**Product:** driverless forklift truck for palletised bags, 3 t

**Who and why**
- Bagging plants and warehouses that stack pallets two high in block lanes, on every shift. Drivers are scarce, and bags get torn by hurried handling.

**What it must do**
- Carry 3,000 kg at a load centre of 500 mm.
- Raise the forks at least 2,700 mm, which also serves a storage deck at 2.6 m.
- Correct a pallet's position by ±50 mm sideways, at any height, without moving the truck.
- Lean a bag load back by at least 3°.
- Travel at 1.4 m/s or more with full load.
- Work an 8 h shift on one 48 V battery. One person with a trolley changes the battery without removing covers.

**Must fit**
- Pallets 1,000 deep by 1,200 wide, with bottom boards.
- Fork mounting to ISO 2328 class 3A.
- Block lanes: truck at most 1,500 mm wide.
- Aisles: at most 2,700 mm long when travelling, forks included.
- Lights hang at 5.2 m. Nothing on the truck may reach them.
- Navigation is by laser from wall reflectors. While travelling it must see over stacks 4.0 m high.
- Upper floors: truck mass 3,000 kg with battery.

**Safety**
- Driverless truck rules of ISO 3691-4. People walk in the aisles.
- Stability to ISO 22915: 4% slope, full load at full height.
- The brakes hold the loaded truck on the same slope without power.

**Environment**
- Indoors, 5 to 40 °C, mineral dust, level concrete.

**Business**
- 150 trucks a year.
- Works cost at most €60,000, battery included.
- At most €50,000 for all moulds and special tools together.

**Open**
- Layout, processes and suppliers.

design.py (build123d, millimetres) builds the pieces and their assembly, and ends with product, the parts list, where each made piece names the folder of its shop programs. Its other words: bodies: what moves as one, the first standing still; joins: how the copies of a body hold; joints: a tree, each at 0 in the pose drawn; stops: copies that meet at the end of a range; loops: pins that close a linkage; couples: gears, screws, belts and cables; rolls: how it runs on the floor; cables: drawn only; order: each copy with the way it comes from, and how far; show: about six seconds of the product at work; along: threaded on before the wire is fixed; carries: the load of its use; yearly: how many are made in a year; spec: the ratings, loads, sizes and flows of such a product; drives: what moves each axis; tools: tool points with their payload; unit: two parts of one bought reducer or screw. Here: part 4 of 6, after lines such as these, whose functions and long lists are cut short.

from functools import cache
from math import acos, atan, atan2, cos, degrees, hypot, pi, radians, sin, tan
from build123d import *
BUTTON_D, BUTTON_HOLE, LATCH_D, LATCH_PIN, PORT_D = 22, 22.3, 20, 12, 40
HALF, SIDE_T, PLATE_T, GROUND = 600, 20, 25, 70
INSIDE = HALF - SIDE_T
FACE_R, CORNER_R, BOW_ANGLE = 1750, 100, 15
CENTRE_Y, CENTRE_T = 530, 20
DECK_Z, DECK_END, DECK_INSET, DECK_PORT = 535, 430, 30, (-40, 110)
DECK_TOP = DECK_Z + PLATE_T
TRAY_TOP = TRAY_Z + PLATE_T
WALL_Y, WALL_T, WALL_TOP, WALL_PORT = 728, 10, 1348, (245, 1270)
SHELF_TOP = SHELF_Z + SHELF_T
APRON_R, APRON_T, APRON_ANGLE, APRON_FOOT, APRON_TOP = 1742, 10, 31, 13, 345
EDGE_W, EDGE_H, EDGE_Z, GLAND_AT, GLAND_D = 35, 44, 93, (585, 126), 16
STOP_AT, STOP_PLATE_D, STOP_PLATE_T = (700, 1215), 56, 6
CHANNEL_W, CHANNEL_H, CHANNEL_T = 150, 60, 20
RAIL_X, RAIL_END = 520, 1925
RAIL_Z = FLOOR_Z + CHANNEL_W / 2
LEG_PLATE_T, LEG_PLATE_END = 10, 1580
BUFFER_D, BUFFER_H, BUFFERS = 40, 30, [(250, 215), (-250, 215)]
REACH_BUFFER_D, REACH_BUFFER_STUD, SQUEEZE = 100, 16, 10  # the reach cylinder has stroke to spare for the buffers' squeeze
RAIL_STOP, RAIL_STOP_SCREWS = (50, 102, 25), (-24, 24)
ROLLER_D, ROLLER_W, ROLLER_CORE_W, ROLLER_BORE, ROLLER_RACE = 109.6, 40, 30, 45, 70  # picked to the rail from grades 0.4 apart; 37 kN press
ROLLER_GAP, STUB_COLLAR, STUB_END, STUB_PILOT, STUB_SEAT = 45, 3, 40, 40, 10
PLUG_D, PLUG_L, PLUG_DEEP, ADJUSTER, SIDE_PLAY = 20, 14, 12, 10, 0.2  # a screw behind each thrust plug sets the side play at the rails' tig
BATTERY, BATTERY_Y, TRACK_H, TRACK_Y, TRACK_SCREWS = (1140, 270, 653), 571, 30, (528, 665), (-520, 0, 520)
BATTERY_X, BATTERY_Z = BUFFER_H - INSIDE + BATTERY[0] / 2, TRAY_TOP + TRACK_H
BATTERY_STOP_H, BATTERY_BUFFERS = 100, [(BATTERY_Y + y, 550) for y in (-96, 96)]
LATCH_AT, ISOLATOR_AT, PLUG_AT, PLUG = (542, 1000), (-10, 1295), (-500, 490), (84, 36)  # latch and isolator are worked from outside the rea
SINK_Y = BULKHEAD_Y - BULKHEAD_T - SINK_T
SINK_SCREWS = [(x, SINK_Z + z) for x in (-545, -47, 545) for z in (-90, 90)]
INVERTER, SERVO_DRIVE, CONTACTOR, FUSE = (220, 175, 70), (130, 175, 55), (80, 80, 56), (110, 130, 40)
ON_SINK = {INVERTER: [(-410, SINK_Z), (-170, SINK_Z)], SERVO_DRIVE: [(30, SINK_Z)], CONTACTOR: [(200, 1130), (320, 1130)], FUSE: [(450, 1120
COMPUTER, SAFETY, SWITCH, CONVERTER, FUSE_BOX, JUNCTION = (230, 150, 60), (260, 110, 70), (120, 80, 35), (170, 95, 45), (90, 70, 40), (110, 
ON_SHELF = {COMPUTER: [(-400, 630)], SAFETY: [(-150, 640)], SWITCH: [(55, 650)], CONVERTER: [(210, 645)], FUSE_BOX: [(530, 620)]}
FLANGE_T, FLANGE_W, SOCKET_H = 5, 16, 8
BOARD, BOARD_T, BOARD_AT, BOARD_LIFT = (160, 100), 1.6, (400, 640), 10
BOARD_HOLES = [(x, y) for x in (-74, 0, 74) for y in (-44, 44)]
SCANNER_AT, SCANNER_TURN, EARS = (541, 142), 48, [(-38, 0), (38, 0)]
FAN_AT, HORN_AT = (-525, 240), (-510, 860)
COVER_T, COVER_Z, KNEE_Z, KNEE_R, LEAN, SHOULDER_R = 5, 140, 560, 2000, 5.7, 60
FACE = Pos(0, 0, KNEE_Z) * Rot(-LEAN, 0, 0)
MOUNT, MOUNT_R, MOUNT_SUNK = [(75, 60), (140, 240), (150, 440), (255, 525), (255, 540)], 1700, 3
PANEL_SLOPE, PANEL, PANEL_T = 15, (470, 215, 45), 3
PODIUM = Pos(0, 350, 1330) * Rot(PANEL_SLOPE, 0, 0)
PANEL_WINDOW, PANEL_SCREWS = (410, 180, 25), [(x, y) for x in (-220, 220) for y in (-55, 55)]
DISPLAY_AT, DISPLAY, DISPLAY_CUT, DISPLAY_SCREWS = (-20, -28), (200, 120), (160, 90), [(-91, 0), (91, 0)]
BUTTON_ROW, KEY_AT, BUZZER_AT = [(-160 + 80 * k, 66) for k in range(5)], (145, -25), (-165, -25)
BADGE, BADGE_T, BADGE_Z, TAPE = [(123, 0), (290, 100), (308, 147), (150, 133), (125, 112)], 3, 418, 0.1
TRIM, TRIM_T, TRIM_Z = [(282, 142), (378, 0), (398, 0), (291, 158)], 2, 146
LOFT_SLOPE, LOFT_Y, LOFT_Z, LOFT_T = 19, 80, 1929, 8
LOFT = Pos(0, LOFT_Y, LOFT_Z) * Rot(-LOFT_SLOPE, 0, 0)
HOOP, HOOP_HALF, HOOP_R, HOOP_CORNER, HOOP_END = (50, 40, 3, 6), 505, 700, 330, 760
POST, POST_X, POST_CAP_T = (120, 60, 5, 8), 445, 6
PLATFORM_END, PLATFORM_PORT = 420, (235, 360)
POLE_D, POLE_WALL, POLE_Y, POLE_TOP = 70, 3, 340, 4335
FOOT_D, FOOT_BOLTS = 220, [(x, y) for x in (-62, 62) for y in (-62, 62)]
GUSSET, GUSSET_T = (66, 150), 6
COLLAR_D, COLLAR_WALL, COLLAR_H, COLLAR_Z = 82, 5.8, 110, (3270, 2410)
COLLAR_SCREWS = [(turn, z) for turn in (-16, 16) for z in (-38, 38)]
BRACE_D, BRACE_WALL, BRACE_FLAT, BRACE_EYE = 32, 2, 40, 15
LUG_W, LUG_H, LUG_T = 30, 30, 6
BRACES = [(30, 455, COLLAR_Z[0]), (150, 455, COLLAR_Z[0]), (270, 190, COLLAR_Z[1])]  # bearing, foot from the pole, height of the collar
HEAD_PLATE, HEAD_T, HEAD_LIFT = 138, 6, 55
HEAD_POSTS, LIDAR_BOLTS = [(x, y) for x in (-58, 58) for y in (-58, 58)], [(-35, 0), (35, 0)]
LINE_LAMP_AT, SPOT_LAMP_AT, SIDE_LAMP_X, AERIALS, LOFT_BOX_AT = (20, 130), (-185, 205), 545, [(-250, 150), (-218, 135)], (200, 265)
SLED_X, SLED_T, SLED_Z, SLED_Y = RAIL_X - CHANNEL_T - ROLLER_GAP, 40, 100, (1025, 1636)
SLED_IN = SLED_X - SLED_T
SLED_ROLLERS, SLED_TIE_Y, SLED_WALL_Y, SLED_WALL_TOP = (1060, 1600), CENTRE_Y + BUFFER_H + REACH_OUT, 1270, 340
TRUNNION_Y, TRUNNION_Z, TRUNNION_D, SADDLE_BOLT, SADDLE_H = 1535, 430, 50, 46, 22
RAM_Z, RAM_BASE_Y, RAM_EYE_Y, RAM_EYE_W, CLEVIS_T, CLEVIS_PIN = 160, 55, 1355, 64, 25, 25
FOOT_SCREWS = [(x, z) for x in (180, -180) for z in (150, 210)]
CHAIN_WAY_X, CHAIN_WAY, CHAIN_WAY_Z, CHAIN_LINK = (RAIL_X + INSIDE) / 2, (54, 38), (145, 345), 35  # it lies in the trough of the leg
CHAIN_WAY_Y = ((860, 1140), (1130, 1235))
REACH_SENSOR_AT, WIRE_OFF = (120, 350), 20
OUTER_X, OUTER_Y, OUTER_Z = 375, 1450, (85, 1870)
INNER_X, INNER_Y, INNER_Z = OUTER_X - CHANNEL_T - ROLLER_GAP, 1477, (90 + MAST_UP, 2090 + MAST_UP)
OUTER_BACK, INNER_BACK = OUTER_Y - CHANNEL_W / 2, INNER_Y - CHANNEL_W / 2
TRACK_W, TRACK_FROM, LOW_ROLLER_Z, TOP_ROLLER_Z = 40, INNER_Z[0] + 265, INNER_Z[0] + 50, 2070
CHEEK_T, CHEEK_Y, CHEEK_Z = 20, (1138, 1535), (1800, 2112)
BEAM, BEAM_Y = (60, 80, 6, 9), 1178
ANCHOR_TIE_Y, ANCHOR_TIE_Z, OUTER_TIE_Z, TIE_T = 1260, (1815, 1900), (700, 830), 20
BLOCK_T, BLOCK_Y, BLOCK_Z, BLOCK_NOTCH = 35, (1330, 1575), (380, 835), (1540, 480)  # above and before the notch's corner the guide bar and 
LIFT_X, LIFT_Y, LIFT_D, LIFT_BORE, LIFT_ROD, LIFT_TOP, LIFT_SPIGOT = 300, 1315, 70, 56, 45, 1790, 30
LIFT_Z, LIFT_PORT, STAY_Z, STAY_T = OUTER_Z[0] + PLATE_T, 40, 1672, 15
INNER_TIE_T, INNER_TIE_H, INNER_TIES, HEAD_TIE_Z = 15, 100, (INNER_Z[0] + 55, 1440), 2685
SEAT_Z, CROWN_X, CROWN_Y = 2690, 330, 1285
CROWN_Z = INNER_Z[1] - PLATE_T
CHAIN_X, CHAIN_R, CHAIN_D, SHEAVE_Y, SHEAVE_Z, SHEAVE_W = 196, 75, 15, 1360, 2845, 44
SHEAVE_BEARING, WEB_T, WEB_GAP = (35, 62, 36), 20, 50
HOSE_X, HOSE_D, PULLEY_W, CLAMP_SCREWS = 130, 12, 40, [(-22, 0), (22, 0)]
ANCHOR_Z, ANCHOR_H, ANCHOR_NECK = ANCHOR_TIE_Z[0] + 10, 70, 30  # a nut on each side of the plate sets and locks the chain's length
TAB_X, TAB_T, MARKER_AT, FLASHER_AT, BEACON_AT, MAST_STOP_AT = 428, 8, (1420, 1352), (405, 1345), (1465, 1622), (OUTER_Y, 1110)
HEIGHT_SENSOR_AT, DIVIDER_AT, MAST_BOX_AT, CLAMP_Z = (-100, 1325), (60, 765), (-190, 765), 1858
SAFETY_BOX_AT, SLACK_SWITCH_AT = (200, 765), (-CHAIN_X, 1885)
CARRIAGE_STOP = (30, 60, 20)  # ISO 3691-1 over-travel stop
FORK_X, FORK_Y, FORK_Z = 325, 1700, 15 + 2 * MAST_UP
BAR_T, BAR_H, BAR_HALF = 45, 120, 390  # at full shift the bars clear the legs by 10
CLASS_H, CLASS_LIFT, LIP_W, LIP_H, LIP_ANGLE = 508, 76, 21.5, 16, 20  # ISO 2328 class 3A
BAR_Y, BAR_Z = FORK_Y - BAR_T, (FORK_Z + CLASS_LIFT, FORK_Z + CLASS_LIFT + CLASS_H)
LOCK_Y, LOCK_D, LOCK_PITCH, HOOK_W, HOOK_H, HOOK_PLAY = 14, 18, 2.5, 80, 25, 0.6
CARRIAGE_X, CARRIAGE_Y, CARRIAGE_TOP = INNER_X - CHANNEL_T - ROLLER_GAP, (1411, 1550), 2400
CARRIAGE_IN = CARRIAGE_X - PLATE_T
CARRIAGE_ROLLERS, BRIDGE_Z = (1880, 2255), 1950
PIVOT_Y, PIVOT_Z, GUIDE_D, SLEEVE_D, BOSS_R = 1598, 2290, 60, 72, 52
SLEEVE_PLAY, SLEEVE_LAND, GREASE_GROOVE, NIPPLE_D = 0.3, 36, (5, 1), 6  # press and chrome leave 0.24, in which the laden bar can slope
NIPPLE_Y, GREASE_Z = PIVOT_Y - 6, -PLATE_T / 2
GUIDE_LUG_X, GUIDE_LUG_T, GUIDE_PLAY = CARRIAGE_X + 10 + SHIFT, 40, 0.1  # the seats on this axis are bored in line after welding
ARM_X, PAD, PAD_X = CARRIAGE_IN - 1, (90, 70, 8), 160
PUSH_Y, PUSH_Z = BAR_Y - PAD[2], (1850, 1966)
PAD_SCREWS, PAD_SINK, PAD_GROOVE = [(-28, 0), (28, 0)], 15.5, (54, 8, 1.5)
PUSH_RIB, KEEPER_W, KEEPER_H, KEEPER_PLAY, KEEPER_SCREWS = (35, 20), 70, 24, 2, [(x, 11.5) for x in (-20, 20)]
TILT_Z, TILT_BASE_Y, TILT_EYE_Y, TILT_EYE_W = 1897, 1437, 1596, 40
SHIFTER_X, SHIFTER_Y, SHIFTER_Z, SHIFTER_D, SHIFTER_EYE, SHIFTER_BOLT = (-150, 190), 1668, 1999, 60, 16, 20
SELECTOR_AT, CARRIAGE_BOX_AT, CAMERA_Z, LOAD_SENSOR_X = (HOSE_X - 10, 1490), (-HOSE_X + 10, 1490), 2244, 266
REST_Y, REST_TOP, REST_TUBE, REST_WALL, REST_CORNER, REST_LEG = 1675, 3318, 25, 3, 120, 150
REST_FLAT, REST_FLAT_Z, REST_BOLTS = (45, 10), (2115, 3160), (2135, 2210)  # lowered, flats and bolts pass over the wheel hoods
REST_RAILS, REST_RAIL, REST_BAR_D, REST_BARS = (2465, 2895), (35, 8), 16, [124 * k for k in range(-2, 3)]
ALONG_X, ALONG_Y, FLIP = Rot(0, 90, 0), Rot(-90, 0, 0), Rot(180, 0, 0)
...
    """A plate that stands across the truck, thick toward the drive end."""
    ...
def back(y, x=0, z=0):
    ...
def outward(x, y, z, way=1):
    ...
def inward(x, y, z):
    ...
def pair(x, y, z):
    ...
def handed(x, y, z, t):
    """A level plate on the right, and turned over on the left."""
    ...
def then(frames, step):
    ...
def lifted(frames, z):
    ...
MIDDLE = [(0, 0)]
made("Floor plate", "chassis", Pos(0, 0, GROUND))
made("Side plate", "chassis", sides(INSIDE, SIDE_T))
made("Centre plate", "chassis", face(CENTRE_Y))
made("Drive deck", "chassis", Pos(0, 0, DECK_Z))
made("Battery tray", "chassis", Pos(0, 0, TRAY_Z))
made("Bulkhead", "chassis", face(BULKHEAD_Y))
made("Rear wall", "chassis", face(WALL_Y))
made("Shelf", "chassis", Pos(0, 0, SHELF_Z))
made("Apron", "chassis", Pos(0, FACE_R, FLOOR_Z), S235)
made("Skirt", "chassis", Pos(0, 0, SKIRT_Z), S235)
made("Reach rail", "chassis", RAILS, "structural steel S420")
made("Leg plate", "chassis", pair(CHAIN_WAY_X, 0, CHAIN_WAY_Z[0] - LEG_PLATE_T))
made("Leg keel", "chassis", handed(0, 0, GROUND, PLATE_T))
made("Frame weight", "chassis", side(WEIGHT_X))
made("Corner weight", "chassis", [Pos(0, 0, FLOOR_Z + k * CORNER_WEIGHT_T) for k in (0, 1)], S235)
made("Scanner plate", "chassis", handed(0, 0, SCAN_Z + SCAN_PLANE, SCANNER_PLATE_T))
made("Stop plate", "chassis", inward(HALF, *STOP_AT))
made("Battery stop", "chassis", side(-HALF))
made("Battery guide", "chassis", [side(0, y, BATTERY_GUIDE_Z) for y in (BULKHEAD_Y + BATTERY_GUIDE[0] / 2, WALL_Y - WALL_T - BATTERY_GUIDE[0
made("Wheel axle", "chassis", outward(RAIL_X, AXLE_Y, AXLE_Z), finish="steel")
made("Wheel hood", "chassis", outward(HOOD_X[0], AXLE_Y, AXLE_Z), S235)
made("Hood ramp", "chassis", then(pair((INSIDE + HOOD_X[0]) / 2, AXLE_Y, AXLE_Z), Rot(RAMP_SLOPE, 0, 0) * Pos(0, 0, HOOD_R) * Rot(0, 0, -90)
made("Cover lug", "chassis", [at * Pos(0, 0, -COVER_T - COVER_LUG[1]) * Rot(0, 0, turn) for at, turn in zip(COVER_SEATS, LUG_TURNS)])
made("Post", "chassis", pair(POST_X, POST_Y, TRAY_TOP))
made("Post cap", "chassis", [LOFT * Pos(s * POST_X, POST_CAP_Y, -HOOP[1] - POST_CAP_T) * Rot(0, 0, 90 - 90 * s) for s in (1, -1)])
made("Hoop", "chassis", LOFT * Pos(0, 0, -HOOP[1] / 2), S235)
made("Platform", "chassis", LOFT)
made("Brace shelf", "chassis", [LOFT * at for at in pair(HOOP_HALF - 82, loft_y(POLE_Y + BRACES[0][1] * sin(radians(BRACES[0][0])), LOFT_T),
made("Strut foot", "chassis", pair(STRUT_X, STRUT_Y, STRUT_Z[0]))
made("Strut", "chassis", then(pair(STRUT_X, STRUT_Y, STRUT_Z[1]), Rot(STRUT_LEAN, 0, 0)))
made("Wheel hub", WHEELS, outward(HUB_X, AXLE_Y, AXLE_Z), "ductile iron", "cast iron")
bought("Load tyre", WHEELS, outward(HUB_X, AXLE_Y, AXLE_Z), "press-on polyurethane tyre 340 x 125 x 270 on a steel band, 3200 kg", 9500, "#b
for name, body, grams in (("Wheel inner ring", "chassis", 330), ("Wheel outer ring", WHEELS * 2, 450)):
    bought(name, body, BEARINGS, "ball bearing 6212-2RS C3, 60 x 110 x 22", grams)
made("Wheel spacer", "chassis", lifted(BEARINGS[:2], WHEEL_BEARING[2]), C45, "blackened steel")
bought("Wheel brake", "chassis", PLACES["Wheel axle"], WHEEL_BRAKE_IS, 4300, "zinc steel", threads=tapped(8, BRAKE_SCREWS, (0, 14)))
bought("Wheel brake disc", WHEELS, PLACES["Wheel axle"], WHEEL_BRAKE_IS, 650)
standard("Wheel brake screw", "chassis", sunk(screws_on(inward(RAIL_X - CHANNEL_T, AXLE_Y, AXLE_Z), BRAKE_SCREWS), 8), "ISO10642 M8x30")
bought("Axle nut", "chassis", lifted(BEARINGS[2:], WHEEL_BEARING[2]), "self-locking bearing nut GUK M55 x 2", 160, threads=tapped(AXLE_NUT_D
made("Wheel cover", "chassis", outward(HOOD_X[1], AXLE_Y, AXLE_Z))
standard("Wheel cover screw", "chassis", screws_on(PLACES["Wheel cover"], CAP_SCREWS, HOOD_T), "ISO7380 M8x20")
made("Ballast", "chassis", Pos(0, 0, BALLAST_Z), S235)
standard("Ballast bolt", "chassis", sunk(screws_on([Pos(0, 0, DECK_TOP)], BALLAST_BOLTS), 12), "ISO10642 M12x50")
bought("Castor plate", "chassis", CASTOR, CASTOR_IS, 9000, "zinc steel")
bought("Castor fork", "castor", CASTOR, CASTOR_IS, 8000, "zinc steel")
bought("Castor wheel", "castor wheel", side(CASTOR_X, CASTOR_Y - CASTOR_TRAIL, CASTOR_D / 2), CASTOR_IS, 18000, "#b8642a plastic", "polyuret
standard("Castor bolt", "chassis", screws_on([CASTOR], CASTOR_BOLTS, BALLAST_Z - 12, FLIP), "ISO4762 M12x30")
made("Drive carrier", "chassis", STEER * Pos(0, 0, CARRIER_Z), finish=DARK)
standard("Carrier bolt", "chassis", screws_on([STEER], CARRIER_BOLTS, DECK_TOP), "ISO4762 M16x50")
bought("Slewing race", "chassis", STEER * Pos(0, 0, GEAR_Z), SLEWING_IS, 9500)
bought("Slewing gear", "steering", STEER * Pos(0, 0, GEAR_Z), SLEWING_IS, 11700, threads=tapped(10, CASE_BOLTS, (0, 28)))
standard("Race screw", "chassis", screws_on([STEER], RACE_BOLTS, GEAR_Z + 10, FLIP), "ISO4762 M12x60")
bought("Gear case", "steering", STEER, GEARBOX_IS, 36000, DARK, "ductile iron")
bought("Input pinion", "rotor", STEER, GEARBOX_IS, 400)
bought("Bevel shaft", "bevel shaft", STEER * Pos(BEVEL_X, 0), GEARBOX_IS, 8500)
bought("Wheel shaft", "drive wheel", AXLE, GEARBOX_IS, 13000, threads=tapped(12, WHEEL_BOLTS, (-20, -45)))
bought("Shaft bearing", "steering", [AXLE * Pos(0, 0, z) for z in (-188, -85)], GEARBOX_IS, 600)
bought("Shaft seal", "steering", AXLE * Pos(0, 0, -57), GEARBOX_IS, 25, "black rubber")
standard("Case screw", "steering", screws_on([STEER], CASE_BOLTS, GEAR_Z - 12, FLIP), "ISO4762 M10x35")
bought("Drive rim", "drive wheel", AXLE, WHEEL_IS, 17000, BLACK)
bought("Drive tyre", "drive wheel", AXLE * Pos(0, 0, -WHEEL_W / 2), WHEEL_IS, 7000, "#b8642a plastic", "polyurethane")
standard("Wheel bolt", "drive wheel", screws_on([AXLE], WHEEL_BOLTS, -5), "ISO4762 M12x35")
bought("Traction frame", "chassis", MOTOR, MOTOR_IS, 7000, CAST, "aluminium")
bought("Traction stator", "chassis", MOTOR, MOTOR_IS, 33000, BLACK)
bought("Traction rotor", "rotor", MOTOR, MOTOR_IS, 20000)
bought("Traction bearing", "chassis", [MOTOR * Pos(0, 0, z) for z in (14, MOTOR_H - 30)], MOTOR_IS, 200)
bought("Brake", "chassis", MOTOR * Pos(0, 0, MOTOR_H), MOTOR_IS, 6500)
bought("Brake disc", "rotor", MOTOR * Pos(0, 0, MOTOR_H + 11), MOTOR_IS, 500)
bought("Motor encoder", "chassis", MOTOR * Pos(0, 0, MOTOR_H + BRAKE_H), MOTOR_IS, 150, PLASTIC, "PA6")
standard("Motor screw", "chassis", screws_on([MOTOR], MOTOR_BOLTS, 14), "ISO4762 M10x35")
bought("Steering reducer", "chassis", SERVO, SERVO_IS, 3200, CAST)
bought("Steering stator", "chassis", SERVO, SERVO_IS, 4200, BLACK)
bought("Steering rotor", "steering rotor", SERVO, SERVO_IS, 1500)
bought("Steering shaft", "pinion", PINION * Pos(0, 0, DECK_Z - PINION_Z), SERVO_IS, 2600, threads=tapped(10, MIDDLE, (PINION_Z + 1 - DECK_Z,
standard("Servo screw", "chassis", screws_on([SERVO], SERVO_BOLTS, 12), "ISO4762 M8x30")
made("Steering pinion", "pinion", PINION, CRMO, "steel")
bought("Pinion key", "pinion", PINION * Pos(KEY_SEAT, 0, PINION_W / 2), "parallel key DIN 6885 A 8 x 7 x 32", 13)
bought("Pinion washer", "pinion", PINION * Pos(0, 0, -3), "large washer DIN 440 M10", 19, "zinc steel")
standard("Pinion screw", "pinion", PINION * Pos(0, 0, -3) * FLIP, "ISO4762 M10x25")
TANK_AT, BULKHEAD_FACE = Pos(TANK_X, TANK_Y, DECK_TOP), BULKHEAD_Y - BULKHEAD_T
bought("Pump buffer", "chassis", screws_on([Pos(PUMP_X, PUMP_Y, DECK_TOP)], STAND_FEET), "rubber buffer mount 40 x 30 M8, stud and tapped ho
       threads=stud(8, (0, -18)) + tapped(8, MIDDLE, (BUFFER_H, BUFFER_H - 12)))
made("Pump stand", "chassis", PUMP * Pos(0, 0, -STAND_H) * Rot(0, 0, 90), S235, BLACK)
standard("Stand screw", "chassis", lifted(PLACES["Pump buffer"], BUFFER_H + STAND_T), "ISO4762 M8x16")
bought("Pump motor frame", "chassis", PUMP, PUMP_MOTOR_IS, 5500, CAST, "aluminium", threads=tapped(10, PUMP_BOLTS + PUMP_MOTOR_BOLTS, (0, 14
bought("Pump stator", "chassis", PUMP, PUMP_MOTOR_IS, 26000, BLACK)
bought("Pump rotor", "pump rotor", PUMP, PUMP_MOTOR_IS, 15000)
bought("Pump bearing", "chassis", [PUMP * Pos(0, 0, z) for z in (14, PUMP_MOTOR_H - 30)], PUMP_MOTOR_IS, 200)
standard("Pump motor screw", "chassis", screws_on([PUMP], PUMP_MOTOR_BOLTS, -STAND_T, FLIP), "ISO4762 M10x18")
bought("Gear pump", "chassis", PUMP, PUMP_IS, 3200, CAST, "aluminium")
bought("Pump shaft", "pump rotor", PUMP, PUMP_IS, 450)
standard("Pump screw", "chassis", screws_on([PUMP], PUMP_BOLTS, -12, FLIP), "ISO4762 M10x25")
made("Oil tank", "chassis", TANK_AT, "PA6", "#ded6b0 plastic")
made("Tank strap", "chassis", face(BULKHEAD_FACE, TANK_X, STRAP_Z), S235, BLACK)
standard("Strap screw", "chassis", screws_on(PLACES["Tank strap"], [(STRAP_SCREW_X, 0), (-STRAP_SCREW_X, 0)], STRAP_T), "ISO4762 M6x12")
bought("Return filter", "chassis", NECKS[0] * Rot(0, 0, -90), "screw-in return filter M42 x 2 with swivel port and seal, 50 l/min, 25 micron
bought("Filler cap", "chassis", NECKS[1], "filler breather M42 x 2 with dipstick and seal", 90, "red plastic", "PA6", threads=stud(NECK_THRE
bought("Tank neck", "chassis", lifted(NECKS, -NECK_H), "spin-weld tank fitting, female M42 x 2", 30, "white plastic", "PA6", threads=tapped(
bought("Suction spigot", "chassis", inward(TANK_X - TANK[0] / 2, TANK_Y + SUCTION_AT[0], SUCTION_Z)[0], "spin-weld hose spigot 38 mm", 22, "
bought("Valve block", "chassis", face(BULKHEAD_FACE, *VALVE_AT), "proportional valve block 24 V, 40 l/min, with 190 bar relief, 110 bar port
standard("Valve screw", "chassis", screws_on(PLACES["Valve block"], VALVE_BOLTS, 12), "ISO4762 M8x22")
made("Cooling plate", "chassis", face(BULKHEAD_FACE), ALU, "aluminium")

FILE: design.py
standard("Cooling plate screw", "chassis", screws_on([face(SINK_Y)], SINK_SCREWS), "ISO4762 M8x20")
for name, size, what, grams, finish in (("Inverter", INVERTER, "AC motor inverter 48 V 450 A, CAN, safe torque off", 4200, CAST), ("Steering drive", SERVO_DRIVE, "servo drive 48 V 50 A, CAN, safe torque off", 1300, CAST),
                                        ("Contactor", CONTACTOR, "DC contactor 48 V 400 A, coil 24 V", 700, PLASTIC), ("Fuse holder", FUSE, "fuse holder with slow 355 A and 20 A fuses on one feed, and a separate 50 A fuse, 80 V", 250, PLASTIC)):
    bought(name, "chassis", [face(SINK_Y, *at) for at in ON_SINK[size]], what, grams, finish, "PA6" if "plastic" in finish else "aluminium")
for name, size, what, grams, finish in (("Vehicle computer", COMPUTER, "vehicle computer 24 V 40 W with CAN, Ethernet, Wi-Fi and inertial unit", 2100, DARK), ("Safety controller", SAFETY, "safety controller 24 V, two channels, with speed monitor and relay outputs", 1100, "yellow plastic"),
                                        ("Network switch", SWITCH, "Ethernet switch 24 V 3 W", 300, DARK), ("Converter", CONVERTER, "DC converter 48 V to 24 V, 25 A, with enable input", 1100, CAST),
                                        ("Fuse box", FUSE_BOX, "blade fuse box 24 V with 10, 10, 7.5 and 2 A fuses", 120, PLASTIC)):
    bought(name, "chassis", Pos(*ON_SHELF[size][0], SHELF_TOP) * Rot(0, 0, 180), what, grams, finish, "PA6" if "plastic" in finish else "aluminium")
standard("Power unit screw", "chassis", screws_on([face(SINK_Y)], all_feet(ON_SINK), FLANGE_T), "ISO4762 M6x14")
standard("Control unit screw", "chassis", screws_on([Pos(0, 0, SHELF_TOP)], all_feet(ON_SHELF), FLANGE_T), "ISO4762 M6x12")
bought("Board spacer", "chassis", screws_on([Pos(*BOARD_AT, SHELF_TOP)], BOARD_HOLES), "hexagon standoff M3 x 10, male and female", 2, "brass", "brass", threads=stud(3, (0, -6)) + tapped(3, MIDDLE, (BOARD_LIFT, BOARD_LIFT - 6)))
made("Valve board", "chassis", Pos(*BOARD_AT, SHELF_TOP + BOARD_LIFT), "FR4", "green plastic")
standard("Board screw", "chassis", lifted(PLACES["Board spacer"], BOARD_LIFT + BOARD_T), "ISO4762 M3x6")
bought("Battery track", "chassis", [Pos(0, y, TRAY_TOP) for y in TRACK_Y], "battery roller track 1120 x 36, four rollers", 3200, "zinc steel")
standard("Track screw", "chassis", screws_on(PLACES["Battery track"], [(x, 0) for x in TRACK_SCREWS], 4), "ISO4762 M8x16")
bought("Battery", "chassis", Pos(BATTERY_X, BATTERY_Y, BATTERY_Z), "LiFePO4 traction battery 48 V 300 Ah in a steel case, with BMS protection, thermistors and charging socket", 330000, "#3d4450 paint")
bought("Battery buffer", "chassis", screws_on([side(-INSIDE)], BATTERY_BUFFERS), "rubber end buffer 40 x 30, M8 stud", 70, "black rubber", "steel and rubber NR", threads=stud(8, (0, -18)))
bought("Battery latch", "chassis", back(WALL_Y, *LATCH_AT), "sprung index plunger M20 x 1.5, pin 12", 130, "blackened steel", threads=stud(LATCH_D, (0, -18), 1.5))
bought("Battery plug", "chassis", Pos(*PLUG_AT, SHELF_TOP) * Rot(0, 0, 90), "floating blind-mate battery plug, 48 V 320 A", 450, PLASTIC, "PA6")
bought("Isolator", "chassis", face(WALL_Y - WALL_T, *ISOLATOR_AT), "emergency battery disconnect switch 48 V 400 A, push to open", 650, "red plastic", "PA6")
standard("Battery unit screw", "chassis", screws_on(PLACES["Battery plug"] + PLACES["Isolator"], EARS, FLANGE_T), "ISO4762 M6x12")
FORK_SCANNER = Pos(-HEIGHT_SENSOR_AT[0], HEIGHT_SENSOR_AT[1], LIFT_Z) * Rot(0, 0, 90)  # from 300 of lift, the travelling height, it looks out under the load
bought("Scanner", ["chassis", "chassis", "reach"], [*SCANNERS, FORK_SCANNER], "safety laser scanner 24 V 6 W, 270 degrees", 350, PLASTIC, "aluminium")
bought("Fan", "chassis", Pos(*FAN_AT, DECK_TOP) * Rot(0, 0, 90), "fan 120 x 38 with finger guards, on a foot, 24 V 9 W", 350, PLASTIC, "PA6")
bought("Horn", "chassis", face(BULKHEAD_FACE, *HORN_AT), "horn 24 V 20 W", 200, PLASTIC)
bought("Wire sensor", ["chassis", "reach"], [back(CENTRE_Y, *REACH_SENSOR_AT), Pos(*HEIGHT_SENSOR_AT, LIFT_Z) * Rot(0, 0, 90)], "draw-wire safety encoder 2000 mm, 24 V, two channels", 300, CAST, "aluminium")
standard("Sensor screw", "chassis", screws_on([*SCANNERS, *PLACES["Fan"], *PLACES["Horn"], PLACES["Wire sensor"][0]], EARS, FLANGE_T), "ISO4762 M6x16")
bought("Stop button", "chassis", outward(HALF, *STOP_AT), "emergency stop head 22 mm, mushroom 40", 35, "red plastic", "PA6", threads=stud(BUTTON_D, (0, -16), 1.5))

bought("Stop contacts", "chassis", lifted(PLACES["Stop plate"], STOP_PLATE_T), "contact block 2 NC, 24 V, with ring nut M22 x 1.5", 35, PLASTIC, "PA6", threads=tapped(BUTTON_D, MIDDLE, (0, 12), 1.5))
bought("Cable gland", "chassis", outward(HALF, *GLAND_AT), "cable gland M16 x 1.5", 20, "nickel", "brass", threads=stud(GLAND_D, (0, -10), 1.5))
bought("Contact edge", "chassis", Pos(0, 0, EDGE_Z), "safety contact edge 35 x 44, 24 V, four wires", 4600, "#3a3d42 plastic", "rubber EPDM")

# ---- Cover and control panel
PANEL_TOP = PODIUM * Pos(0, 0, PANEL_T)
BUTTONS, BUTTON_THREAD = screws_on([PANEL_TOP], [*BUTTON_ROW, KEY_AT, BUZZER_AT]), stud(BUTTON_D, (0, -14), 1.5)
made("Cover", "chassis", Location(), "ABS", RED)
bought("Cover washer", "chassis", COVER_SEATS, "large washer ISO 7093 M6", 3, "blackened steel")
standard("Cover screw", "chassis", lifted(COVER_SEATS, 1.6), "ISO7380 M6x16")
made("Badge plate", "chassis", FACE * Pos(0, MOUNT_SUNK - TAPE, BADGE_Z), ALU, DARK)
made("Apron trim", "chassis", Pos(0, FACE_R - APRON_R - TAPE, TRIM_Z), ALU, "aluminium")
made("Apron plinth", "chassis", PLACES["Apron trim"], ALU)
made("Control panel", "chassis", PODIUM, ALU, DARK)
standard("Panel screw", "chassis", screws_on([PANEL_TOP], PANEL_SCREWS), "ISO7380 M5x16")
standard("Panel nut", "chassis", screws_on([PODIUM], PANEL_SCREWS, -COVER_T, FLIP), "ISO4032 M5")
DISPLAY_IS = "7 inch touch display 24 V 8 W"
bought("Display", "chassis", PANEL_TOP * Pos(*DISPLAY_AT), DISPLAY_IS, 550, PLASTIC, "ABS", threads=tapped(5, DISPLAY_SCREWS, (0, 8)))
bought("Display glass", "chassis", PANEL_TOP * Pos(*DISPLAY_AT), DISPLAY_IS, 50, "#4f93d2 plastic", "glass")
standard("Display screw", "chassis", screws_on(PLACES["Display"], DISPLAY_SCREWS, -PANEL_T, FLIP), "ISO4762 M5x10")
for name, colour, picks in (("Mode button", "grey", (0,)), ("Start button", "green", (1,)), ("Halt button", "red", (2, 4)), ("Reset button", "blue", (3,))):
    bought(name, "chassis", [BUTTONS[k] for k in picks], f"lit push button 22 mm, 24 V, {colour}", 30, f"{colour} plastic", "PA6", threads=BUTTON_THREAD)
bought("Key switch", "chassis", BUTTONS[5], "key switch 22 mm, 24 V", 60, PLASTIC, "PA6", threads=BUTTON_THREAD)
bought("Buzzer", "chassis", BUTTONS[6], "panel buzzer 22 mm, 24 V", 25, "grey plastic", "PA6", threads=BUTTON_THREAD)
bought("Button nut", "chassis", then(BUTTONS, Pos(0, 0, -PANEL_T) * FLIP), "panel nut M22 x 1.5", 3, PLASTIC, "PA6", threads=tapped(BUTTON_D, MIDDLE, (0, 6), 1.5))

# ---- Pole, lidar and the lamps of the upper frame
FOOT, HEAD = LOFT * Pos(*POLE_AT, LOFT_T), Pos(0, POLE_Y, POLE_TOP)
LIDAR, LIDAR_IS = HEAD * Pos(0, 0, 2 * HEAD_T + HEAD_LIFT), "360 degree navigation lidar 106 x 106 x 116.5, 24 V 10 W, Ethernet"
STAYS = [brace_frames(*sizes) for sizes in BRACES]


def rib(bearing):
    sink = tan(radians(LOFT_SLOPE)) * (POLE_D * sin(radians(bearing)) - GUSSET_T * abs(cos(radians(bearing)))) / 2
    return Pos(0, POLE_Y, POLE_Z - sink) * Rot(0, 0, bearing) * Rot(90, 0, 0) * Pos(POLE_D / 2, 0, -GUSSET_T / 2)


made("Pole foot", "chassis", FOOT)
made("Pole", "chassis", Pos(0, POLE_Y, POLE_Z))
made("Side gusset", "chassis", [rib(0), rib(180)])
made("Front gusset", "chassis", rib(270))
made("Rear gusset", "chassis", rib(90))
standard("Pole screw", "chassis", screws_on([FOOT], FOOT_BOLTS, LOFT_T), "ISO4762 M8x16")
made("Pole collar", "chassis", [Pos(0, POLE_Y, z) * Rot(0, 0, turn) for z, turn in zip(COLLAR_Z, (-90, 0))])
standard("Collar screw", "chassis", [at * Pos(0, 0, z) * Rot(0, 0, turn) * ALONG_X * Pos(0, 0, POLE_D / 2 + 8) for at in PLACES["Pole collar"] for turn, z in COLLAR_SCREWS], "ISO4762 M6x8")
made("Brace lug", "chassis", [stay[0] for stay in STAYS] + [stay[1] for stay in STAYS])
made("Long brace", "chassis", [stay[2] for stay in STAYS[:2]], S235)
made("Short brace", "chassis", STAYS[2][2], S235)
standard("Brace bolt", "chassis", lifted(PLACES["Brace lug"], LUG_T + 2 * BRACE_WALL), "ISO4762 M8x20")
standard("Brace nut", "chassis", then(PLACES["Brace lug"], FLIP), "ISO4032 M8")
made("Pole cap", "chassis", HEAD)
for name, at, wall in (("Grommet", face(WALL_Y, *WALL_PORT), WALL_T), ("Deck grommet", Pos(*DECK_PORT, DECK_TOP) * FLIP, PLATE_T), ("Platform grommet", LOFT * Pos(*PLATFORM_PORT), LOFT_T),
                       ("Pole grommet", LOFT * Pos(*POLE_AT), 2 * LOFT_T), ("Cap grommet", HEAD * Pos(0, 0, HEAD_T) * FLIP, HEAD_T)):
    bought(name, "chassis", at, f"rubber grommet for a {PORT_D} mm hole in a {wall} mm wall", 4 + wall // 2, "black rubber", "rubber NBR")
bought("Lidar spacer", "chassis", screws_on([HEAD], HEAD_POSTS, HEAD_T), "hexagon standoff M6 x 55, male and female", 35, "blackened steel", threads=stud(6, (0, -8)) + tapped(6, MIDDLE, (HEAD_LIFT, HEAD_LIFT - 12)))
made("Levelling plate", "chassis", LIDAR * Pos(0, 0, -HEAD_T))
standard("Levelling screw", "chassis", screws_on([LIDAR], HEAD_POSTS), "ISO4762 M6x16")
bought("Lidar", "chassis", LIDAR, LIDAR_IS, 550, "#2b3648 paint", "aluminium", threads=tapped(6, LIDAR_BOLTS, (0, 10)))
bought("Lidar window", "chassis", LIDAR, LIDAR_IS, 200, "#a81c14 plastic", "PC")
bought("Lidar lid", "chassis", LIDAR, LIDAR_IS, 50, PLASTIC, "ABS")
standard("Lidar screw", "chassis", screws_on([LIDAR], LIDAR_BOLTS, -HEAD_T, FLIP), "ISO4762 M6x14")
HUNG = [LOFT * Pos(*at) * Rot(0, 180, 0) for at in (LINE_LAMP_AT, SPOT_LAMP_AT)]
STOOD = [LOFT * Pos(s * SIDE_LAMP_X, POST_CAP_Y, -HOOP[1]) * Rot(0, 0, 90 * s) for s in (1, -1)]
LINE_IS, SPOT_IS = "blue LED line projector 24 V 9 W on a swivel bracket", "blue LED spot projector 24 V 6 W on a swivel bracket"
bought("Line projector", "chassis", [HUNG[0], *STOOD], LINE_IS, 480, BLACK, "aluminium", threads=tapped(8, MIDDLE, (0, 14)))
bought("Line lens", "chassis", [HUNG[0], *STOOD], LINE_IS, 20, BLUE, "PC")
bought("Spot projector", "chassis", HUNG[1], SPOT_IS, 380, BLACK, "aluminium", threads=tapped(8, MIDDLE, (0, 14)))
bought("Spot lens", "chassis", HUNG[1], SPOT_IS, 20, BLUE, "PC")
standard("Projector screw", "chassis", screws_on(HUNG, MIDDLE, -LOFT_T, FLIP) + screws_on(STOOD, MIDDLE, -POST_CAP_T, FLIP), "ISO4762 M8x16")
bought("Aerial", "chassis", screws_on([LOFT], AERIALS, LOFT_T), "Wi-Fi whip aerial 300 mm, M8 stud", 45, PLASTIC, threads=stud(8, (0, -8)))
BRIDGE_TOP, TIE_FACE = BRIDGE_Z + PLATE_T, OUTER_BACK - TIE_T
BOXES = [LOFT * Pos(*LOFT_BOX_AT, LOFT_T), face(TIE_FACE, *MAST_BOX_AT), Pos(*CARRIAGE_BOX_AT, BRIDGE_TOP)]
bought("Junction box", ["chassis", "reach", "carriage"], BOXES, "CAN input and output box 24 V 6 A with keyed sockets", 180, DARK, "aluminium")
standard("Loft box screw", "chassis", screws_on(BOXES[:1], feet(JUNCTION), FLANGE_T), "ISO4762 M6x12")

# ---- Rollers: four on the reach carriage, two low on the inner mast, four on the fork carriage, two high on the outer mast
STUBS = [*(at for y in SLED_ROLLERS for at in outward(SLED_X, y, RAIL_Z)), *outward(INNER_X, OUTER_Y, LOW_ROLLER_Z), *(at for z in CARRIAGE_ROLLERS for at in outward(CARRIAGE_X, INNER_Y, z)),
         *inward(OUTER_X - CHANNEL_T, INNER_Y, TOP_ROLLER_Z)]
STUB_ON = ["reach"] * 4 + ["inner mast"] * 2 + ["carriage"] * 4 + ["reach"] * 2
ROLLERS, ROLLER_IS = [f"roller {k + 1}" for k in range(len(STUBS))], "sealed mast roller bearing 45 x 109.6 x 40, 95 kN"
made("Roller stub", STUB_ON[:10], STUBS[:10], finish="steel", threads=tapped(ADJUSTER, MIDDLE, span(2 * STUB_SEAT)))
made("Top stub", "reach", lifted(STUBS[10:], -CHANNEL_T), finish="steel", threads=tapped(ADJUSTER, MIDDLE, span(2 * STUB_SEAT)))
bought("Roller core", STUB_ON, lifted(STUBS, STUB_COLLAR), ROLLER_IS, 600)
bought("Roller", ROLLERS, lifted(STUBS, STUB_COLLAR), ROLLER_IS, 1600)
circlips("Roller circlip", STUB_ON, lifted(STUBS, STUB_COLLAR + ROLLER_CORE_W + 0.05), ROLLER_BORE)
made("Thrust plug", STUB_ON, lifted(STUBS, ROLLER_GAP - SIDE_PLAY - PLUG_L), "phosphor bronze", "bronze")
standard("Adjuster", STUB_ON[:10], screws_on(PLACES["Thrust plug"][:10], MIDDLE, -50, FLIP), "ISO4026 M10x50")
standard("Top adjuster", "reach", screws_on(PLACES["Thrust plug"][10:], MIDDLE, -70, FLIP), "ISO4026 M10x70")
standard("Adjuster nut", STUB_ON, screws_on(PLACES["Roller stub"] + PLACES["Top stub"], MIDDLE, -STUB_SEAT, FLIP), "ISO4032 M10")

# ---- Reach carriage and its cylinder
RAM, RAM_IS = frame((0, RAM_BASE_Y, RAM_Z), (1, 0, 0), (0, 1, 0)), "double-acting hydraulic cylinder 50/30 x 700 with load-holding valve, 180 bar"
made("Sled side", "reach", sides(SLED_IN, SLED_T))
made("Sled tie", "reach", face(SLED_TIE_Y + PLATE_T))
made("Sled wall", "reach", face(SLED_WALL_Y))
made("Sled lug", "reach", then(sides(RAM_EYE_W / 2 + 0.5, CLEVIS_T, RAM_EYE_Y, RAM_Z), Rot(0, 0, -90)))
made("Floor lug", "chassis", sides(RAM_EYE_W / 2 + 0.5, CLEVIS_T, RAM_BASE_Y, RAM_Z))
bought("Reach barrel", "chassis", RAM, RAM_IS, 8500, BLACK)
bought("Reach rod", "reach", RAM, RAM_IS, 5200, "chrome")
made("Reach pin", ["chassis", "reach"], [inward(RAM_GRIP / 2, y, RAM_Z)[0] for y in (RAM_BASE_Y, RAM_EYE_Y)], CRMO, "zinc steel")
circlips("Reach circlip", ["chassis", "reach"], lifted(PLACES["Reach pin"], RAM_GRIP + 0.05), CLEVIS_PIN)
bought("Reach buffer", "chassis", [back(CENTRE_Y, *at) for at in BUFFERS], "rubber end buffer 100 x 30, 70 Shore A, M16 stud", 460, "black rubber", "steel and rubber NR", threads=stud(REACH_BUFFER_STUD, (0, -18)))
made("Rail stop", "chassis", inward(RAIL_X - CHANNEL_T, RAIL_STOP_Y, RAIL_Z))
standard("Rail stop screw", "chassis", screws_on(PLACES["Rail stop"], [(0, z) for z in RAIL_STOP_SCREWS], RAIL_STOP[2]), "ISO4762 M12x40")
RUNS, RUN_IS = [Pos(CHAIN_WAY_X, y[0], z) for y, z in zip(CHAIN_WAY_Y, CHAIN_WAY_Z)], "drag chain 54 x 38, R100"
made("Chain arm", "reach", RUNS[1] * Pos(0, 0, -LEG_PLATE_T))
standard("Chain arm screw", "reach", screws_on(RUNS[1:], ARM_SCREWS), "ISO7380 M8x25")
bought("Fixed chain run", "chassis", RUNS[0], RUN_IS + ", fixed end", 300, PLASTIC, "PA6")
bought("Moving chain run", "reach", RUNS[1], RUN_IS + ", moving end", 180, PLASTIC, "PA6")
standard("Chain run screw", ["chassis"] * 2 + ["reach"] * 2, screws_on(RUNS, CHAIN_SCREWS, 3), "ISO7380 M6x12")

# ---- Outer mast
LIFTS, LIFT_IS = [Pos(s * LIFT_X, LIFT_Y, LIFT_Z) * Rot(0, 0, 90 - 90 * s) for s in (1, -1)], "single-acting hydraulic lift cylinder 56/45 x 1500 with hose-burst valve, 210 bar"
CHAIN_Y = (SHEAVE_Y - CHAIN_R, SHEAVE_Y + CHAIN_R)


def uprights(x, y, z):
    return [frame((s * x, y, z), (0, s, 0), (0, 0, 1)) for s in (1, -1)]


made("Outer rail", "reach", uprights(OUTER_X, OUTER_Y, OUTER_Z[0]))
made("Mast foot", "reach", handed(0, 0, OUTER_Z[0], PLATE_T))
made("Foot gusset", "reach", sides(LIFT_X + LIFT_D / 2 + 8, TIE_T, 0, LIFT_Z))
made("Foot block", "reach", [face(SLED_WALL_Y + PLATE_T, x) for x, _ in FOOT_SCREWS[::2]])
standard("Foot screw", "reach", screws_on([face(SLED_WALL_Y - PLATE_T)], FOOT_SCREWS), "ISO4762 M16x50")
made("Outer tie", "reach", face(OUTER_BACK))
made("Mast block", "reach", sides(OUTER_X, BLOCK_T))
made("Trunnion", "reach", outward(OUTER_X + BLOCK_T, TRUNNION_Y, TRUNNION_Z))
made("Saddle cap", "reach", sides(SLED_IN, SLED_T, TRUNNION_Y, TRUNNION_Z))
standard("Saddle screw", "reach", screws_on(pair(SLED_X - SLED_T / 2, TRUNNION_Y, TRUNNION_Z), [(0, SADDLE_BOLT), (0, -SADDLE_BOLT)], SADDLE_H), "ISO4762 M12x45")
made("Mast cheek", "reach", sides(OUTER_X, CHEEK_T))
made("Top beam", "reach", side(-OUTER_X, BEAM_Y, CHEEK_Z[1] - BEAM[1] / 2 - 6))
made("Anchor tie", "reach", face(ANCHOR_TIE_Y))
made("Anchor lug", "reach", pair(CHAIN_X, CHAIN_Y[0], ANCHOR_Z))
made("Cylinder stay", "reach", handed(LIFT_X, LIFT_Y, STAY_Z, STAY_T))
made("Lamp tab", "reach", [*handed(TAB_X, *MARKER_AT, TAB_T), Pos(TAB_X, *BEACON_AT)])
bought("Lift barrel", "reach", LIFTS, LIFT_IS, 21000, GREY, threads=tapped(12, MIDDLE, (0, 24)))
bought("Lift rod", "inner mast", LIFTS, LIFT_IS, 21000, "chrome")
standard("Lift screw", "reach", screws_on(LIFTS, MIDDLE, -PLATE_T, FLIP), "ISO4762 M12x45")
circlips("Rod circlip", "inner mast", pair(LIFT_X, LIFT_Y, SEAT_Z + PLATE_T + 0.05), LIFT_SPIGOT)
ANCHORED = ["reach"] * 2 + ["carriage"] * 2
bought("Chain anchor", ANCHORED, pair(CHAIN_X, CHAIN_Y[0], ANCHOR_Z + PLATE_T) + pair(CHAIN_X, CHAIN_Y[1], BRIDGE_TOP), "leaf chain anchor M16 for BL644", 280, "blackened steel", threads=stud(16, (ANCHOR_NECK, -45)))
standard("Anchor nut", ANCHORED * 2, screws_on(PLACES["Chain anchor"], MIDDLE, -PLATE_T, FLIP) + PLACES["Chain anchor"], "ISO4032 M16")
bought("Hose clamp", "reach", [back(ANCHOR_TIE_Y, s * HOSE_X, CLAMP_Z) for s in (1, -1)], "twin hose clamp 12 mm", 60, PLASTIC, "PA6")
standard("Clamp screw", "reach", screws_on(PLACES["Hose clamp"], CLAMP_SCREWS, 38), "ISO4762 M6x50")
bought("Lowering valve", "reach", face(TIE_FACE, *DIVIDER_AT), "lowering brake valve with tee, 40 l/min", 1400)
AMBERS = [*then(pair(*FLASHER_AT, STAY_Z + STAY_T), Rot(0, 0, -90)), *(Pos(s * TAB_X, MARKER_AT[0], MARKER_AT[1] + TAB_T) * Rot(0, 0, 90 - 90 * s) for s in (1, -1))]
BEACON, AMBER_IS, BEACON_IS, STOP_IS = Pos(TAB_X, BEACON_AT[0], BEACON_AT[1] + TAB_T), "double-faced amber LED lamp 24 V 3 W", "amber LED beacon 24 V 8 W", "emergency stop station, 2 NC, 24 V"
bought("Amber lamp", "reach", AMBERS, AMBER_IS, 90, PLASTIC, "PA6", threads=tapped(8, MIDDLE, (0, 14)))
bought("Amber lens", "reach", [at * Pos(x, 0, 50) * Rot(0, turn, 0) for at in AMBERS for x, turn in ((12, 90), (-12, -90))], AMBER_IS, 20, AMBER, "PC")
bought("Beacon base", "reach", BEACON, BEACON_IS, 180, PLASTIC, "PA6", threads=tapped(8, MIDDLE, (0, 14)))
bought("Beacon lens", "reach", BEACON, BEACON_IS, 120, AMBER, "PC")
standard("Flasher screw", "reach", screws_on(AMBERS[:2], MIDDLE, -STAY_T, FLIP), "ISO4762 M8x25")
standard("Lamp screw", "reach", screws_on([*AMBERS[2:], BEACON], MIDDLE, -TAB_T, FLIP), "ISO4762 M8x20")
bought("Stop box", "reach", then(outward(OUTER_X, *MAST_STOP_AT), Rot(0, 0, 90)), STOP_IS, 90, DARK, "PA6")
bought("Stop mushroom", "reach", PLACES["Stop box"], STOP_IS, 15, "red plastic", "PA6")
bought("Safety box", "reach", face(TIE_FACE, *SAFETY_BOX_AT), "passive distribution box 24 V with keyed sockets, each on cores of its own", 160, "yellow plastic", "PA6")
bought("Slack switch", "reach", face(ANCHOR_TIE_Y - TIE_T, *SLACK_SWITCH_AT), "roller limit switch 24 V, two channels", 150, PLASTIC, "PA6")
standard("Mast unit screw", "reach", screws_on([*PLACES["Stop box"], *PLACES["Lowering valve"], PLACES["Wire sensor"][1], FORK_SCANNER, *PLACES["Slack switch"]], EARS, FLANGE_T)
         + screws_on([BOXES[1], *PLACES["Safety box"]], feet(JUNCTION), FLANGE_T), "ISO4762 M6x14")

# ---- Inner mast
SHEAVES, SHEAVE_IS = ["right sheave", "left sheave"], "sealed double-row roller bearing SL04 5007, 35 x 62 x 36"
SHEAVE_AT = outward(CHAIN_X, SHEAVE_Y, SHEAVE_Z)
for name, at in zip(("Right inner rail", "Left inner rail"), uprights(INNER_X, INNER_Y, INNER_Z[0])):
    made(name, "inner mast", at)
made("Roller track", "inner mast", [at for s in (-1, 1) for at in pair(INNER_X + TRACK_W / 2, INNER_Y + s * (CHANNEL_W - CHANNEL_T) / 2, TRACK_FROM)])
made("Carriage stop", "inner mast", pair(INNER_X - CHANNEL_T - CARRIAGE_STOP[0] / 2, INNER_Y, INNER_Z[1] - CARRIAGE_STOP[2]))
made("Inner tie", "inner mast", [face(INNER_BACK, 0, z) for z in INNER_TIES])
made("Head tie", "inner mast", face(INNER_BACK, 0, HEAD_TIE_Z))
made("Crown plate", "inner mast", Pos(0, 0, CROWN_Z))
made("Rod seat", "inner mast", handed(LIFT_X, LIFT_Y, SEAT_Z, PLATE_T))
made("Outer web", "inner mast", sides(CHAIN_X + WEB_GAP / 2, WEB_T, SHEAVE_Y, SHEAVE_Z))
made("Inner web", "inner mast", sides(CHAIN_X - WEB_GAP / 2 - WEB_T, WEB_T, SHEAVE_Y, SHEAVE_Z))
made("Head rib", "inner mast", sides(CROWN_X - 6, 10, CROWN_Y + 22, CROWN_Z))
made("Chain sheave", SHEAVES, SHEAVE_AT, C45, "blackened steel")
bought("Sheave inner ring", "inner mast", lifted(SHEAVE_AT, -SHEAVE_BEARING[2] / 2), SHEAVE_IS, 230)
bought("Sheave outer ring", SHEAVES, lifted(SHEAVE_AT, -SHEAVE_BEARING[2] / 2), SHEAVE_IS, 230)
made("Sheave spacer", "inner mast", [at * turn * Pos(0, 0, SHEAVE_BEARING[2] / 2) for turn in (Location(), FLIP) for at in SHEAVE_AT], C45, "blackened steel")

made("Hose pulley", ["right pulley", "left pulley"], outward(HOSE_X, SHEAVE_Y, SHEAVE_Z), ACETAL, PLASTIC)
made("Sheave pin", "inner mast", outward(HOSE_X - PULLEY_W / 2 - 0.5, SHEAVE_Y, SHEAVE_Z), CRMO, "zinc steel")
circlips("Sheave circlip", "inner mast", lifted(PLACES["Sheave pin"], SHEAVE_GRIP + 0.05), SHEAVE_BEARING[0])

# ---- Fork carriage, tilt frame, shift frame
TILT_RAM, TILT_IS = frame((0, TILT_BASE_Y, TILT_Z), (1, 0, 0), (0, 1, 0)), "double-acting hydraulic tilt cylinder 80/35 x 44 with load-holding valve and position sensor, 210 bar"
SHIFT_RAM, SHIFT_IS = Pos(SHIFTER_X[0], SHIFTER_Y, SHIFTER_Z) * ALONG_X, "double-acting hydraulic cylinder 50/25 x 120 with spherical eyes, load-holding valve and position sensor, 210 bar"
made("Roller plate", "carriage", sides(CARRIAGE_IN, PLATE_T))
made("Carriage bridge", "carriage", Pos(0, 0, BRIDGE_Z))
made("Carriage tie", "carriage", face(CARRIAGE_Y[1] - 20, 0, CARRIAGE_TOP - 55))
made("Bridge lug", "carriage", then(sides(TILT_EYE_W / 2 + 0.5, CLEVIS_T, TILT_BASE_Y, TILT_Z), Rot(0, 0, 180)))
bought("Selector valve", "carriage", Pos(*SELECTOR_AT, BRIDGE_TOP), "6/2 selector valve 24 V 20 W, for tilt or side shift", 1500)
standard("Carriage unit screw", "carriage", screws_on(PLACES["Selector valve"], EARS, FLANGE_T) + screws_on(BOXES[2:], feet(JUNCTION), FLANGE_T), "ISO4762 M6x16")
bought("Tilt barrel", "tilt barrel", TILT_RAM, TILT_IS, 3000, BLACK)
bought("Tilt rod", "tilt rod", TILT_RAM, TILT_IS, 1500, "chrome")
made("Tilt pin", ["carriage", "tilt frame"], [inward(TILT_GRIP / 2, y, TILT_Z)[0] for y in (TILT_BASE_Y, TILT_EYE_Y)], CRMO, "zinc steel")
circlips("Tilt circlip", ["carriage", "tilt frame"], lifted(PLACES["Tilt pin"], TILT_GRIP + 0.05), CLEVIS_PIN)
made("Tilt arm", "tilt frame", sides(ARM_X - PLATE_T, PLATE_T, PIVOT_Y, PIVOT_Z))
made("Push plate", "tilt frame", face(PUSH_Y))
made("Push rib", "tilt frame", [side(0, PUSH_Y - PLATE_T - PUSH_RIB[0] / 2, z + s * PUSH_RIB[1] / 2) for z, s in zip(PUSH_Z, (1, -1))])
made("Push lug", "tilt frame", then(sides(TILT_EYE_W / 2 + 0.5, CLEVIS_T, TILT_EYE_Y, TILT_Z), Rot(0, 0, 90)))
made("Shifter lug", "tilt frame", Pos(SHIFTER_X[0], SHIFTER_Y, PUSH_Z[1]))
made("Slide pad", "tilt frame", [back(PUSH_Y, s * PAD_X, TILT_Z) for s in (1, -1)], "phosphor bronze", "bronze")
standard("Pad screw", "tilt frame", screws_on(PLACES["Slide pad"], PAD_SCREWS, PAD[2] - (PAD_SINK - 2.24 * 6) / 2), "ISO10642 M6x20")
made("Pivot sleeve", "tilt frame", outward(CARRIAGE_X + 0.3, PIVOT_Y, PIVOT_Z), "phosphor bronze", "bronze")
bought("Grease nipple", ["carriage"] * 2 + ["tilt frame"] * 2, pair(CARRIAGE_X + GREASE_Z, NIPPLE_Y, PIVOT_Z + BOSS_R) + [face(PUSH_Y - PLATE_T, s * PAD_X, TILT_Z) for s in (1, -1)],
       "grease nipple DIN 71412 A M6", 3, "zinc steel", threads=stud(NIPPLE_D, (0, -5.5)))
bought("Shift barrel", "tilt frame", SHIFT_RAM, SHIFT_IS, 1700, BLACK)
bought("Shift rod", "shift frame", SHIFT_RAM, SHIFT_IS, 950, "chrome")
standard("Shifter bolt", ["tilt frame", "shift frame"], [Pos(x, SHIFTER_Y, SHIFTER_Z + SHIFTER_EYE / 2) for x in SHIFTER_X], "ISO4762 M20x40")  # class 12.9
made("Guide bar", "shift frame", side(0, PIVOT_Y, PIVOT_Z), CRMO, "chrome")
circlips("Guide circlip", "shift frame", outward(GUIDE_LUG_X + GUIDE_LUG_T + 0.05, PIVOT_Y, PIVOT_Z), GUIDE_D)
standard("Guide set screw", "shift frame", [face(PIVOT_Y - GUIDE_D / 2 - 12, s * (GUIDE_LUG_X + GUIDE_LUG_T / 2), PIVOT_Z) for s in (1, -1)], "ISO4026 M8x12")
made("Upper bar", "shift frame", side(0, FORK_Y, BAR_Z[1]))
made("Lower bar", "shift frame", side(0, FORK_Y, BAR_Z[0]) * FLIP)
made("End post", "shift frame", sides(BAR_HALF - PLATE_T, PLATE_T))
made("Guide lug", "shift frame", sides(GUIDE_LUG_X, GUIDE_LUG_T))
made("Shifter block", "shift frame", Pos(SHIFTER_X[1], SHIFTER_Y, BAR_Z[0] + BAR_H))
made("Keeper", "shift frame", side(-KEEPER_W / 2, BAR_Y, BAR_Z[0] + LIP_H))
standard("Keeper screw", "shift frame", screws_on([Pos(0, BAR_Y, BAR_Z[0] + LIP_H)], KEEPER_SCREWS, -KEEPER_H, FLIP), "ISO4762 M10x40")
bought("Load sensor", "shift frame", Pos(LOAD_SENSOR_X, FORK_Y - BAR_T / 2, BAR_Z[0] + BAR_H), "pallet-present photoelectric sensor 24 V 1 W", 80, PLASTIC, "PA6")
bought("Pallet camera", "shift frame", face(BAR_Y, 0, CAMERA_Z), "3D pallet and obstacle camera 24 V 6 W", 450, BLACK, "aluminium")
standard("Camera screw", "shift frame", screws_on(PLACES["Pallet camera"] + PLACES["Load sensor"], EARS, FLANGE_T), "ISO4762 M6x16")
FORK_IS = "forged fork arm 125 x 45 x 1070, ISO 2328 3A, proof-tested to ISO 2330, with tip photocell 24 V"
bought("Fork", "shift frame", sides(FORK_X, 0, FORK_Y, FORK_Z), FORK_IS, 68000, GREY, CRMO,
       threads=[{"male": False, "d": LOCK_D, "pitch": LOCK_PITCH, "from": [-LOCK_Y, CLASS_LIFT + CLASS_H + HOOK_H, 0], "to": [-LOCK_Y, CLASS_LIFT + CLASS_H, 0]}])
bought("Fork tip sensor", "shift frame", PLACES["Fork"], FORK_IS, 20, PLASTIC, "PA6")
bought("Fork lock screw", "shift frame", pair(FORK_X, FORK_Y - LOCK_Y, BAR_Z[1] + HOOK_H), "socket cap screw DIN 912 M18 x 35", 125, "blackened steel", threads=stud(LOCK_D, (0, -35), LOCK_PITCH))
made("Rest flat", "shift frame", sides(BAR_HALF, REST_FLAT[1], REST_Y, REST_FLAT_Z[0]))
made("Rest hoop", "shift frame", face(REST_Y, 0, REST_TOP), S235)
made("Rest rail", "shift frame", [Pos(0, REST_Y, z) for z in REST_RAILS])
made("Rest bar", "shift frame", [Pos(x, REST_Y, REST_RAILS[0]) for x in REST_BARS], S235)
standard("Rest bolt", "shift frame", [at for z in REST_BOLTS for at in outward(BAR_HALF + REST_FLAT[1], REST_Y, z)], "ISO4762 M12x30")

# ---- Frame stiffener, beside the drive wheel
made("Deck gusset", "chassis", side(-INSIDE))


def copies(name, shape):
    return [at * shape for at in PLACES[name]]


if __name__ == "__main__":
    assembly = Compound(children=[
        *copies("Floor plate", make_floor_plate()),  # Floor plate
        *copies("Side plate", make_side_plate()),  # Side plate
        *copies("Centre plate", make_centre_plate()),  # Centre plate
        *copies("Drive deck", make_drive_deck()),  # Drive deck
        *copies("Deck gusset", make_deck_gusset()),  # Deck gusset
        *copies("Battery tray", make_battery_tray()),  # Battery tray
        *copies("Bulkhead", make_bulkhead()),  # Bulkhead
        *copies("Rear wall", make_rear_wall()),  # Rear wall
        *copies("Shelf", make_shelf()),  # Shelf
        *copies("Apron", make_apron()),  # Apron
        *copies("Skirt", make_skirt()),  # Skirt
        *copies("Reach rail", make_reach_rail()),  # Reach rail
        *copies("Leg plate", make_leg_plate()),  # Leg plate
        *copies("Leg keel", make_leg_keel()),  # Leg keel
        *copies("Frame weight", make_frame_weight()),  # Frame weight
        *copies("Corner weight", make_corner_weight()),  # Corner weight
        *copies("Scanner plate", make_scanner_plate()),  # Scanner plate
        *copies("Stop plate", make_stop_plate()),  # Stop plate
        *copies("Battery stop", make_battery_stop()),  # Battery stop
        *copies("Battery guide", make_battery_guide()),  # Battery guide
        *copies("Wheel axle", make_wheel_axle()),  # Wheel axle
        *copies("Wheel hood", make_wheel_hood()),  # Wheel hood
        *copies("Hood ramp", make_hood_ramp()),  # Hood ramp
        *copies("Cover lug", make_cover_lug()),  # Cover lug
        *copies("Post", make_post()),  # Post
        *copies("Post cap", make_post_cap()),  # Post cap
        *copies("Hoop", make_hoop()),  # Hoop
        *copies("Platform", make_platform()),  # Platform
        *copies("Brace shelf", make_brace_shelf()),  # Brace shelf
        *copies("Strut foot", make_strut_foot()),  # Strut foot
        *copies("Strut", make_strut()),  # Strut
        *copies("Wheel hub", make_wheel_hub()),  # Wheel hub
        *copies("Load tyre", make_load_tyre()),  # Load tyre
        *copies("Wheel inner ring", make_wheel_inner_ring()),  # Wheel inner ring
        *copies("Wheel outer ring", make_wheel_outer_ring()),  # Wheel outer ring
        *copies("Wheel spacer", make_wheel_spacer()),  # Wheel spacer
        *copies("Wheel brake", make_wheel_brake()),  # Wheel brake
        *copies("Wheel brake disc", make_wheel_brake_disc()),  # Wheel brake disc
        *copies("Wheel brake screw", make_sunk_screw(8, 30)),  # Wheel brake screw
        *copies("Axle nut", make_axle_nut()),  # Axle nut
        *copies("Wheel cover", make_wheel_cover()),  # Wheel cover
        *copies("Wheel cover screw", make_button_screw(8, 20)),  # Wheel cover screw
        *copies("Ballast", make_ballast()),  # Ballast
        *copies("Ballast bolt", make_sunk_screw(12, 50)),  # Ballast bolt
        *copies("Castor plate", make_castor_plate()),  # Castor plate
        *copies("Castor fork", make_castor_fork()),  # Castor fork
        *copies("Castor wheel", make_castor_wheel()),  # Castor wheel
        *copies("Castor bolt", make_cap_screw(12, 30)),  # Castor bolt
        *copies("Drive carrier", make_drive_carrier()),  # Drive carrier
        *copies("Carrier bolt", make_cap_screw(16, 50)),  # Carrier bolt
        *copies("Slewing race", make_slewing_race()),  # Slewing race
        *copies("Slewing gear", make_slewing_gear()),  # Slewing gear
        *copies("Race screw", make_cap_screw(12, 60)),  # Race screw
        *copies("Gear case", make_gear_case()),  # Gear case
        *copies("Input pinion", make_input_pinion()),  # Input pinion
        *copies("Bevel shaft", make_bevel_shaft()),  # Bevel shaft
        *copies("Wheel shaft", make_wheel_shaft()),  # Wheel shaft
        *copies("Shaft bearing", make_shaft_bearing()),  # Shaft bearing
        *copies("Shaft seal", make_shaft_seal()),  # Shaft seal
        *copies("Case screw", make_cap_screw(10, 35)),  # Case screw
        *copies("Drive rim", make_drive_rim()),  # Drive rim
        *copies("Drive tyre", make_drive_tyre()),  # Drive tyre
        *copies("Wheel bolt", make_cap_screw(12, 35)),  # Wheel bolt
        *copies("Traction frame", make_traction_frame()),  # Traction frame
        *copies("Traction stator", make_traction_stator()),  # Traction stator
        *copies("Traction rotor", make_traction_rotor()),  # Traction rotor
        *copies("Traction bearing", make_motor_bearing()),  # Traction bearing
        *copies("Brake", make_brake()),  # Brake
        *copies("Brake disc", make_brake_disc()),  # Brake disc
        *copies("Motor encoder", make_motor_encoder()),  # Motor encoder
        *copies("Motor screw", make_cap_screw(10, 35)),  # Motor screw
        *copies("Steering reducer", make_steering_reducer()),  # Steering reducer
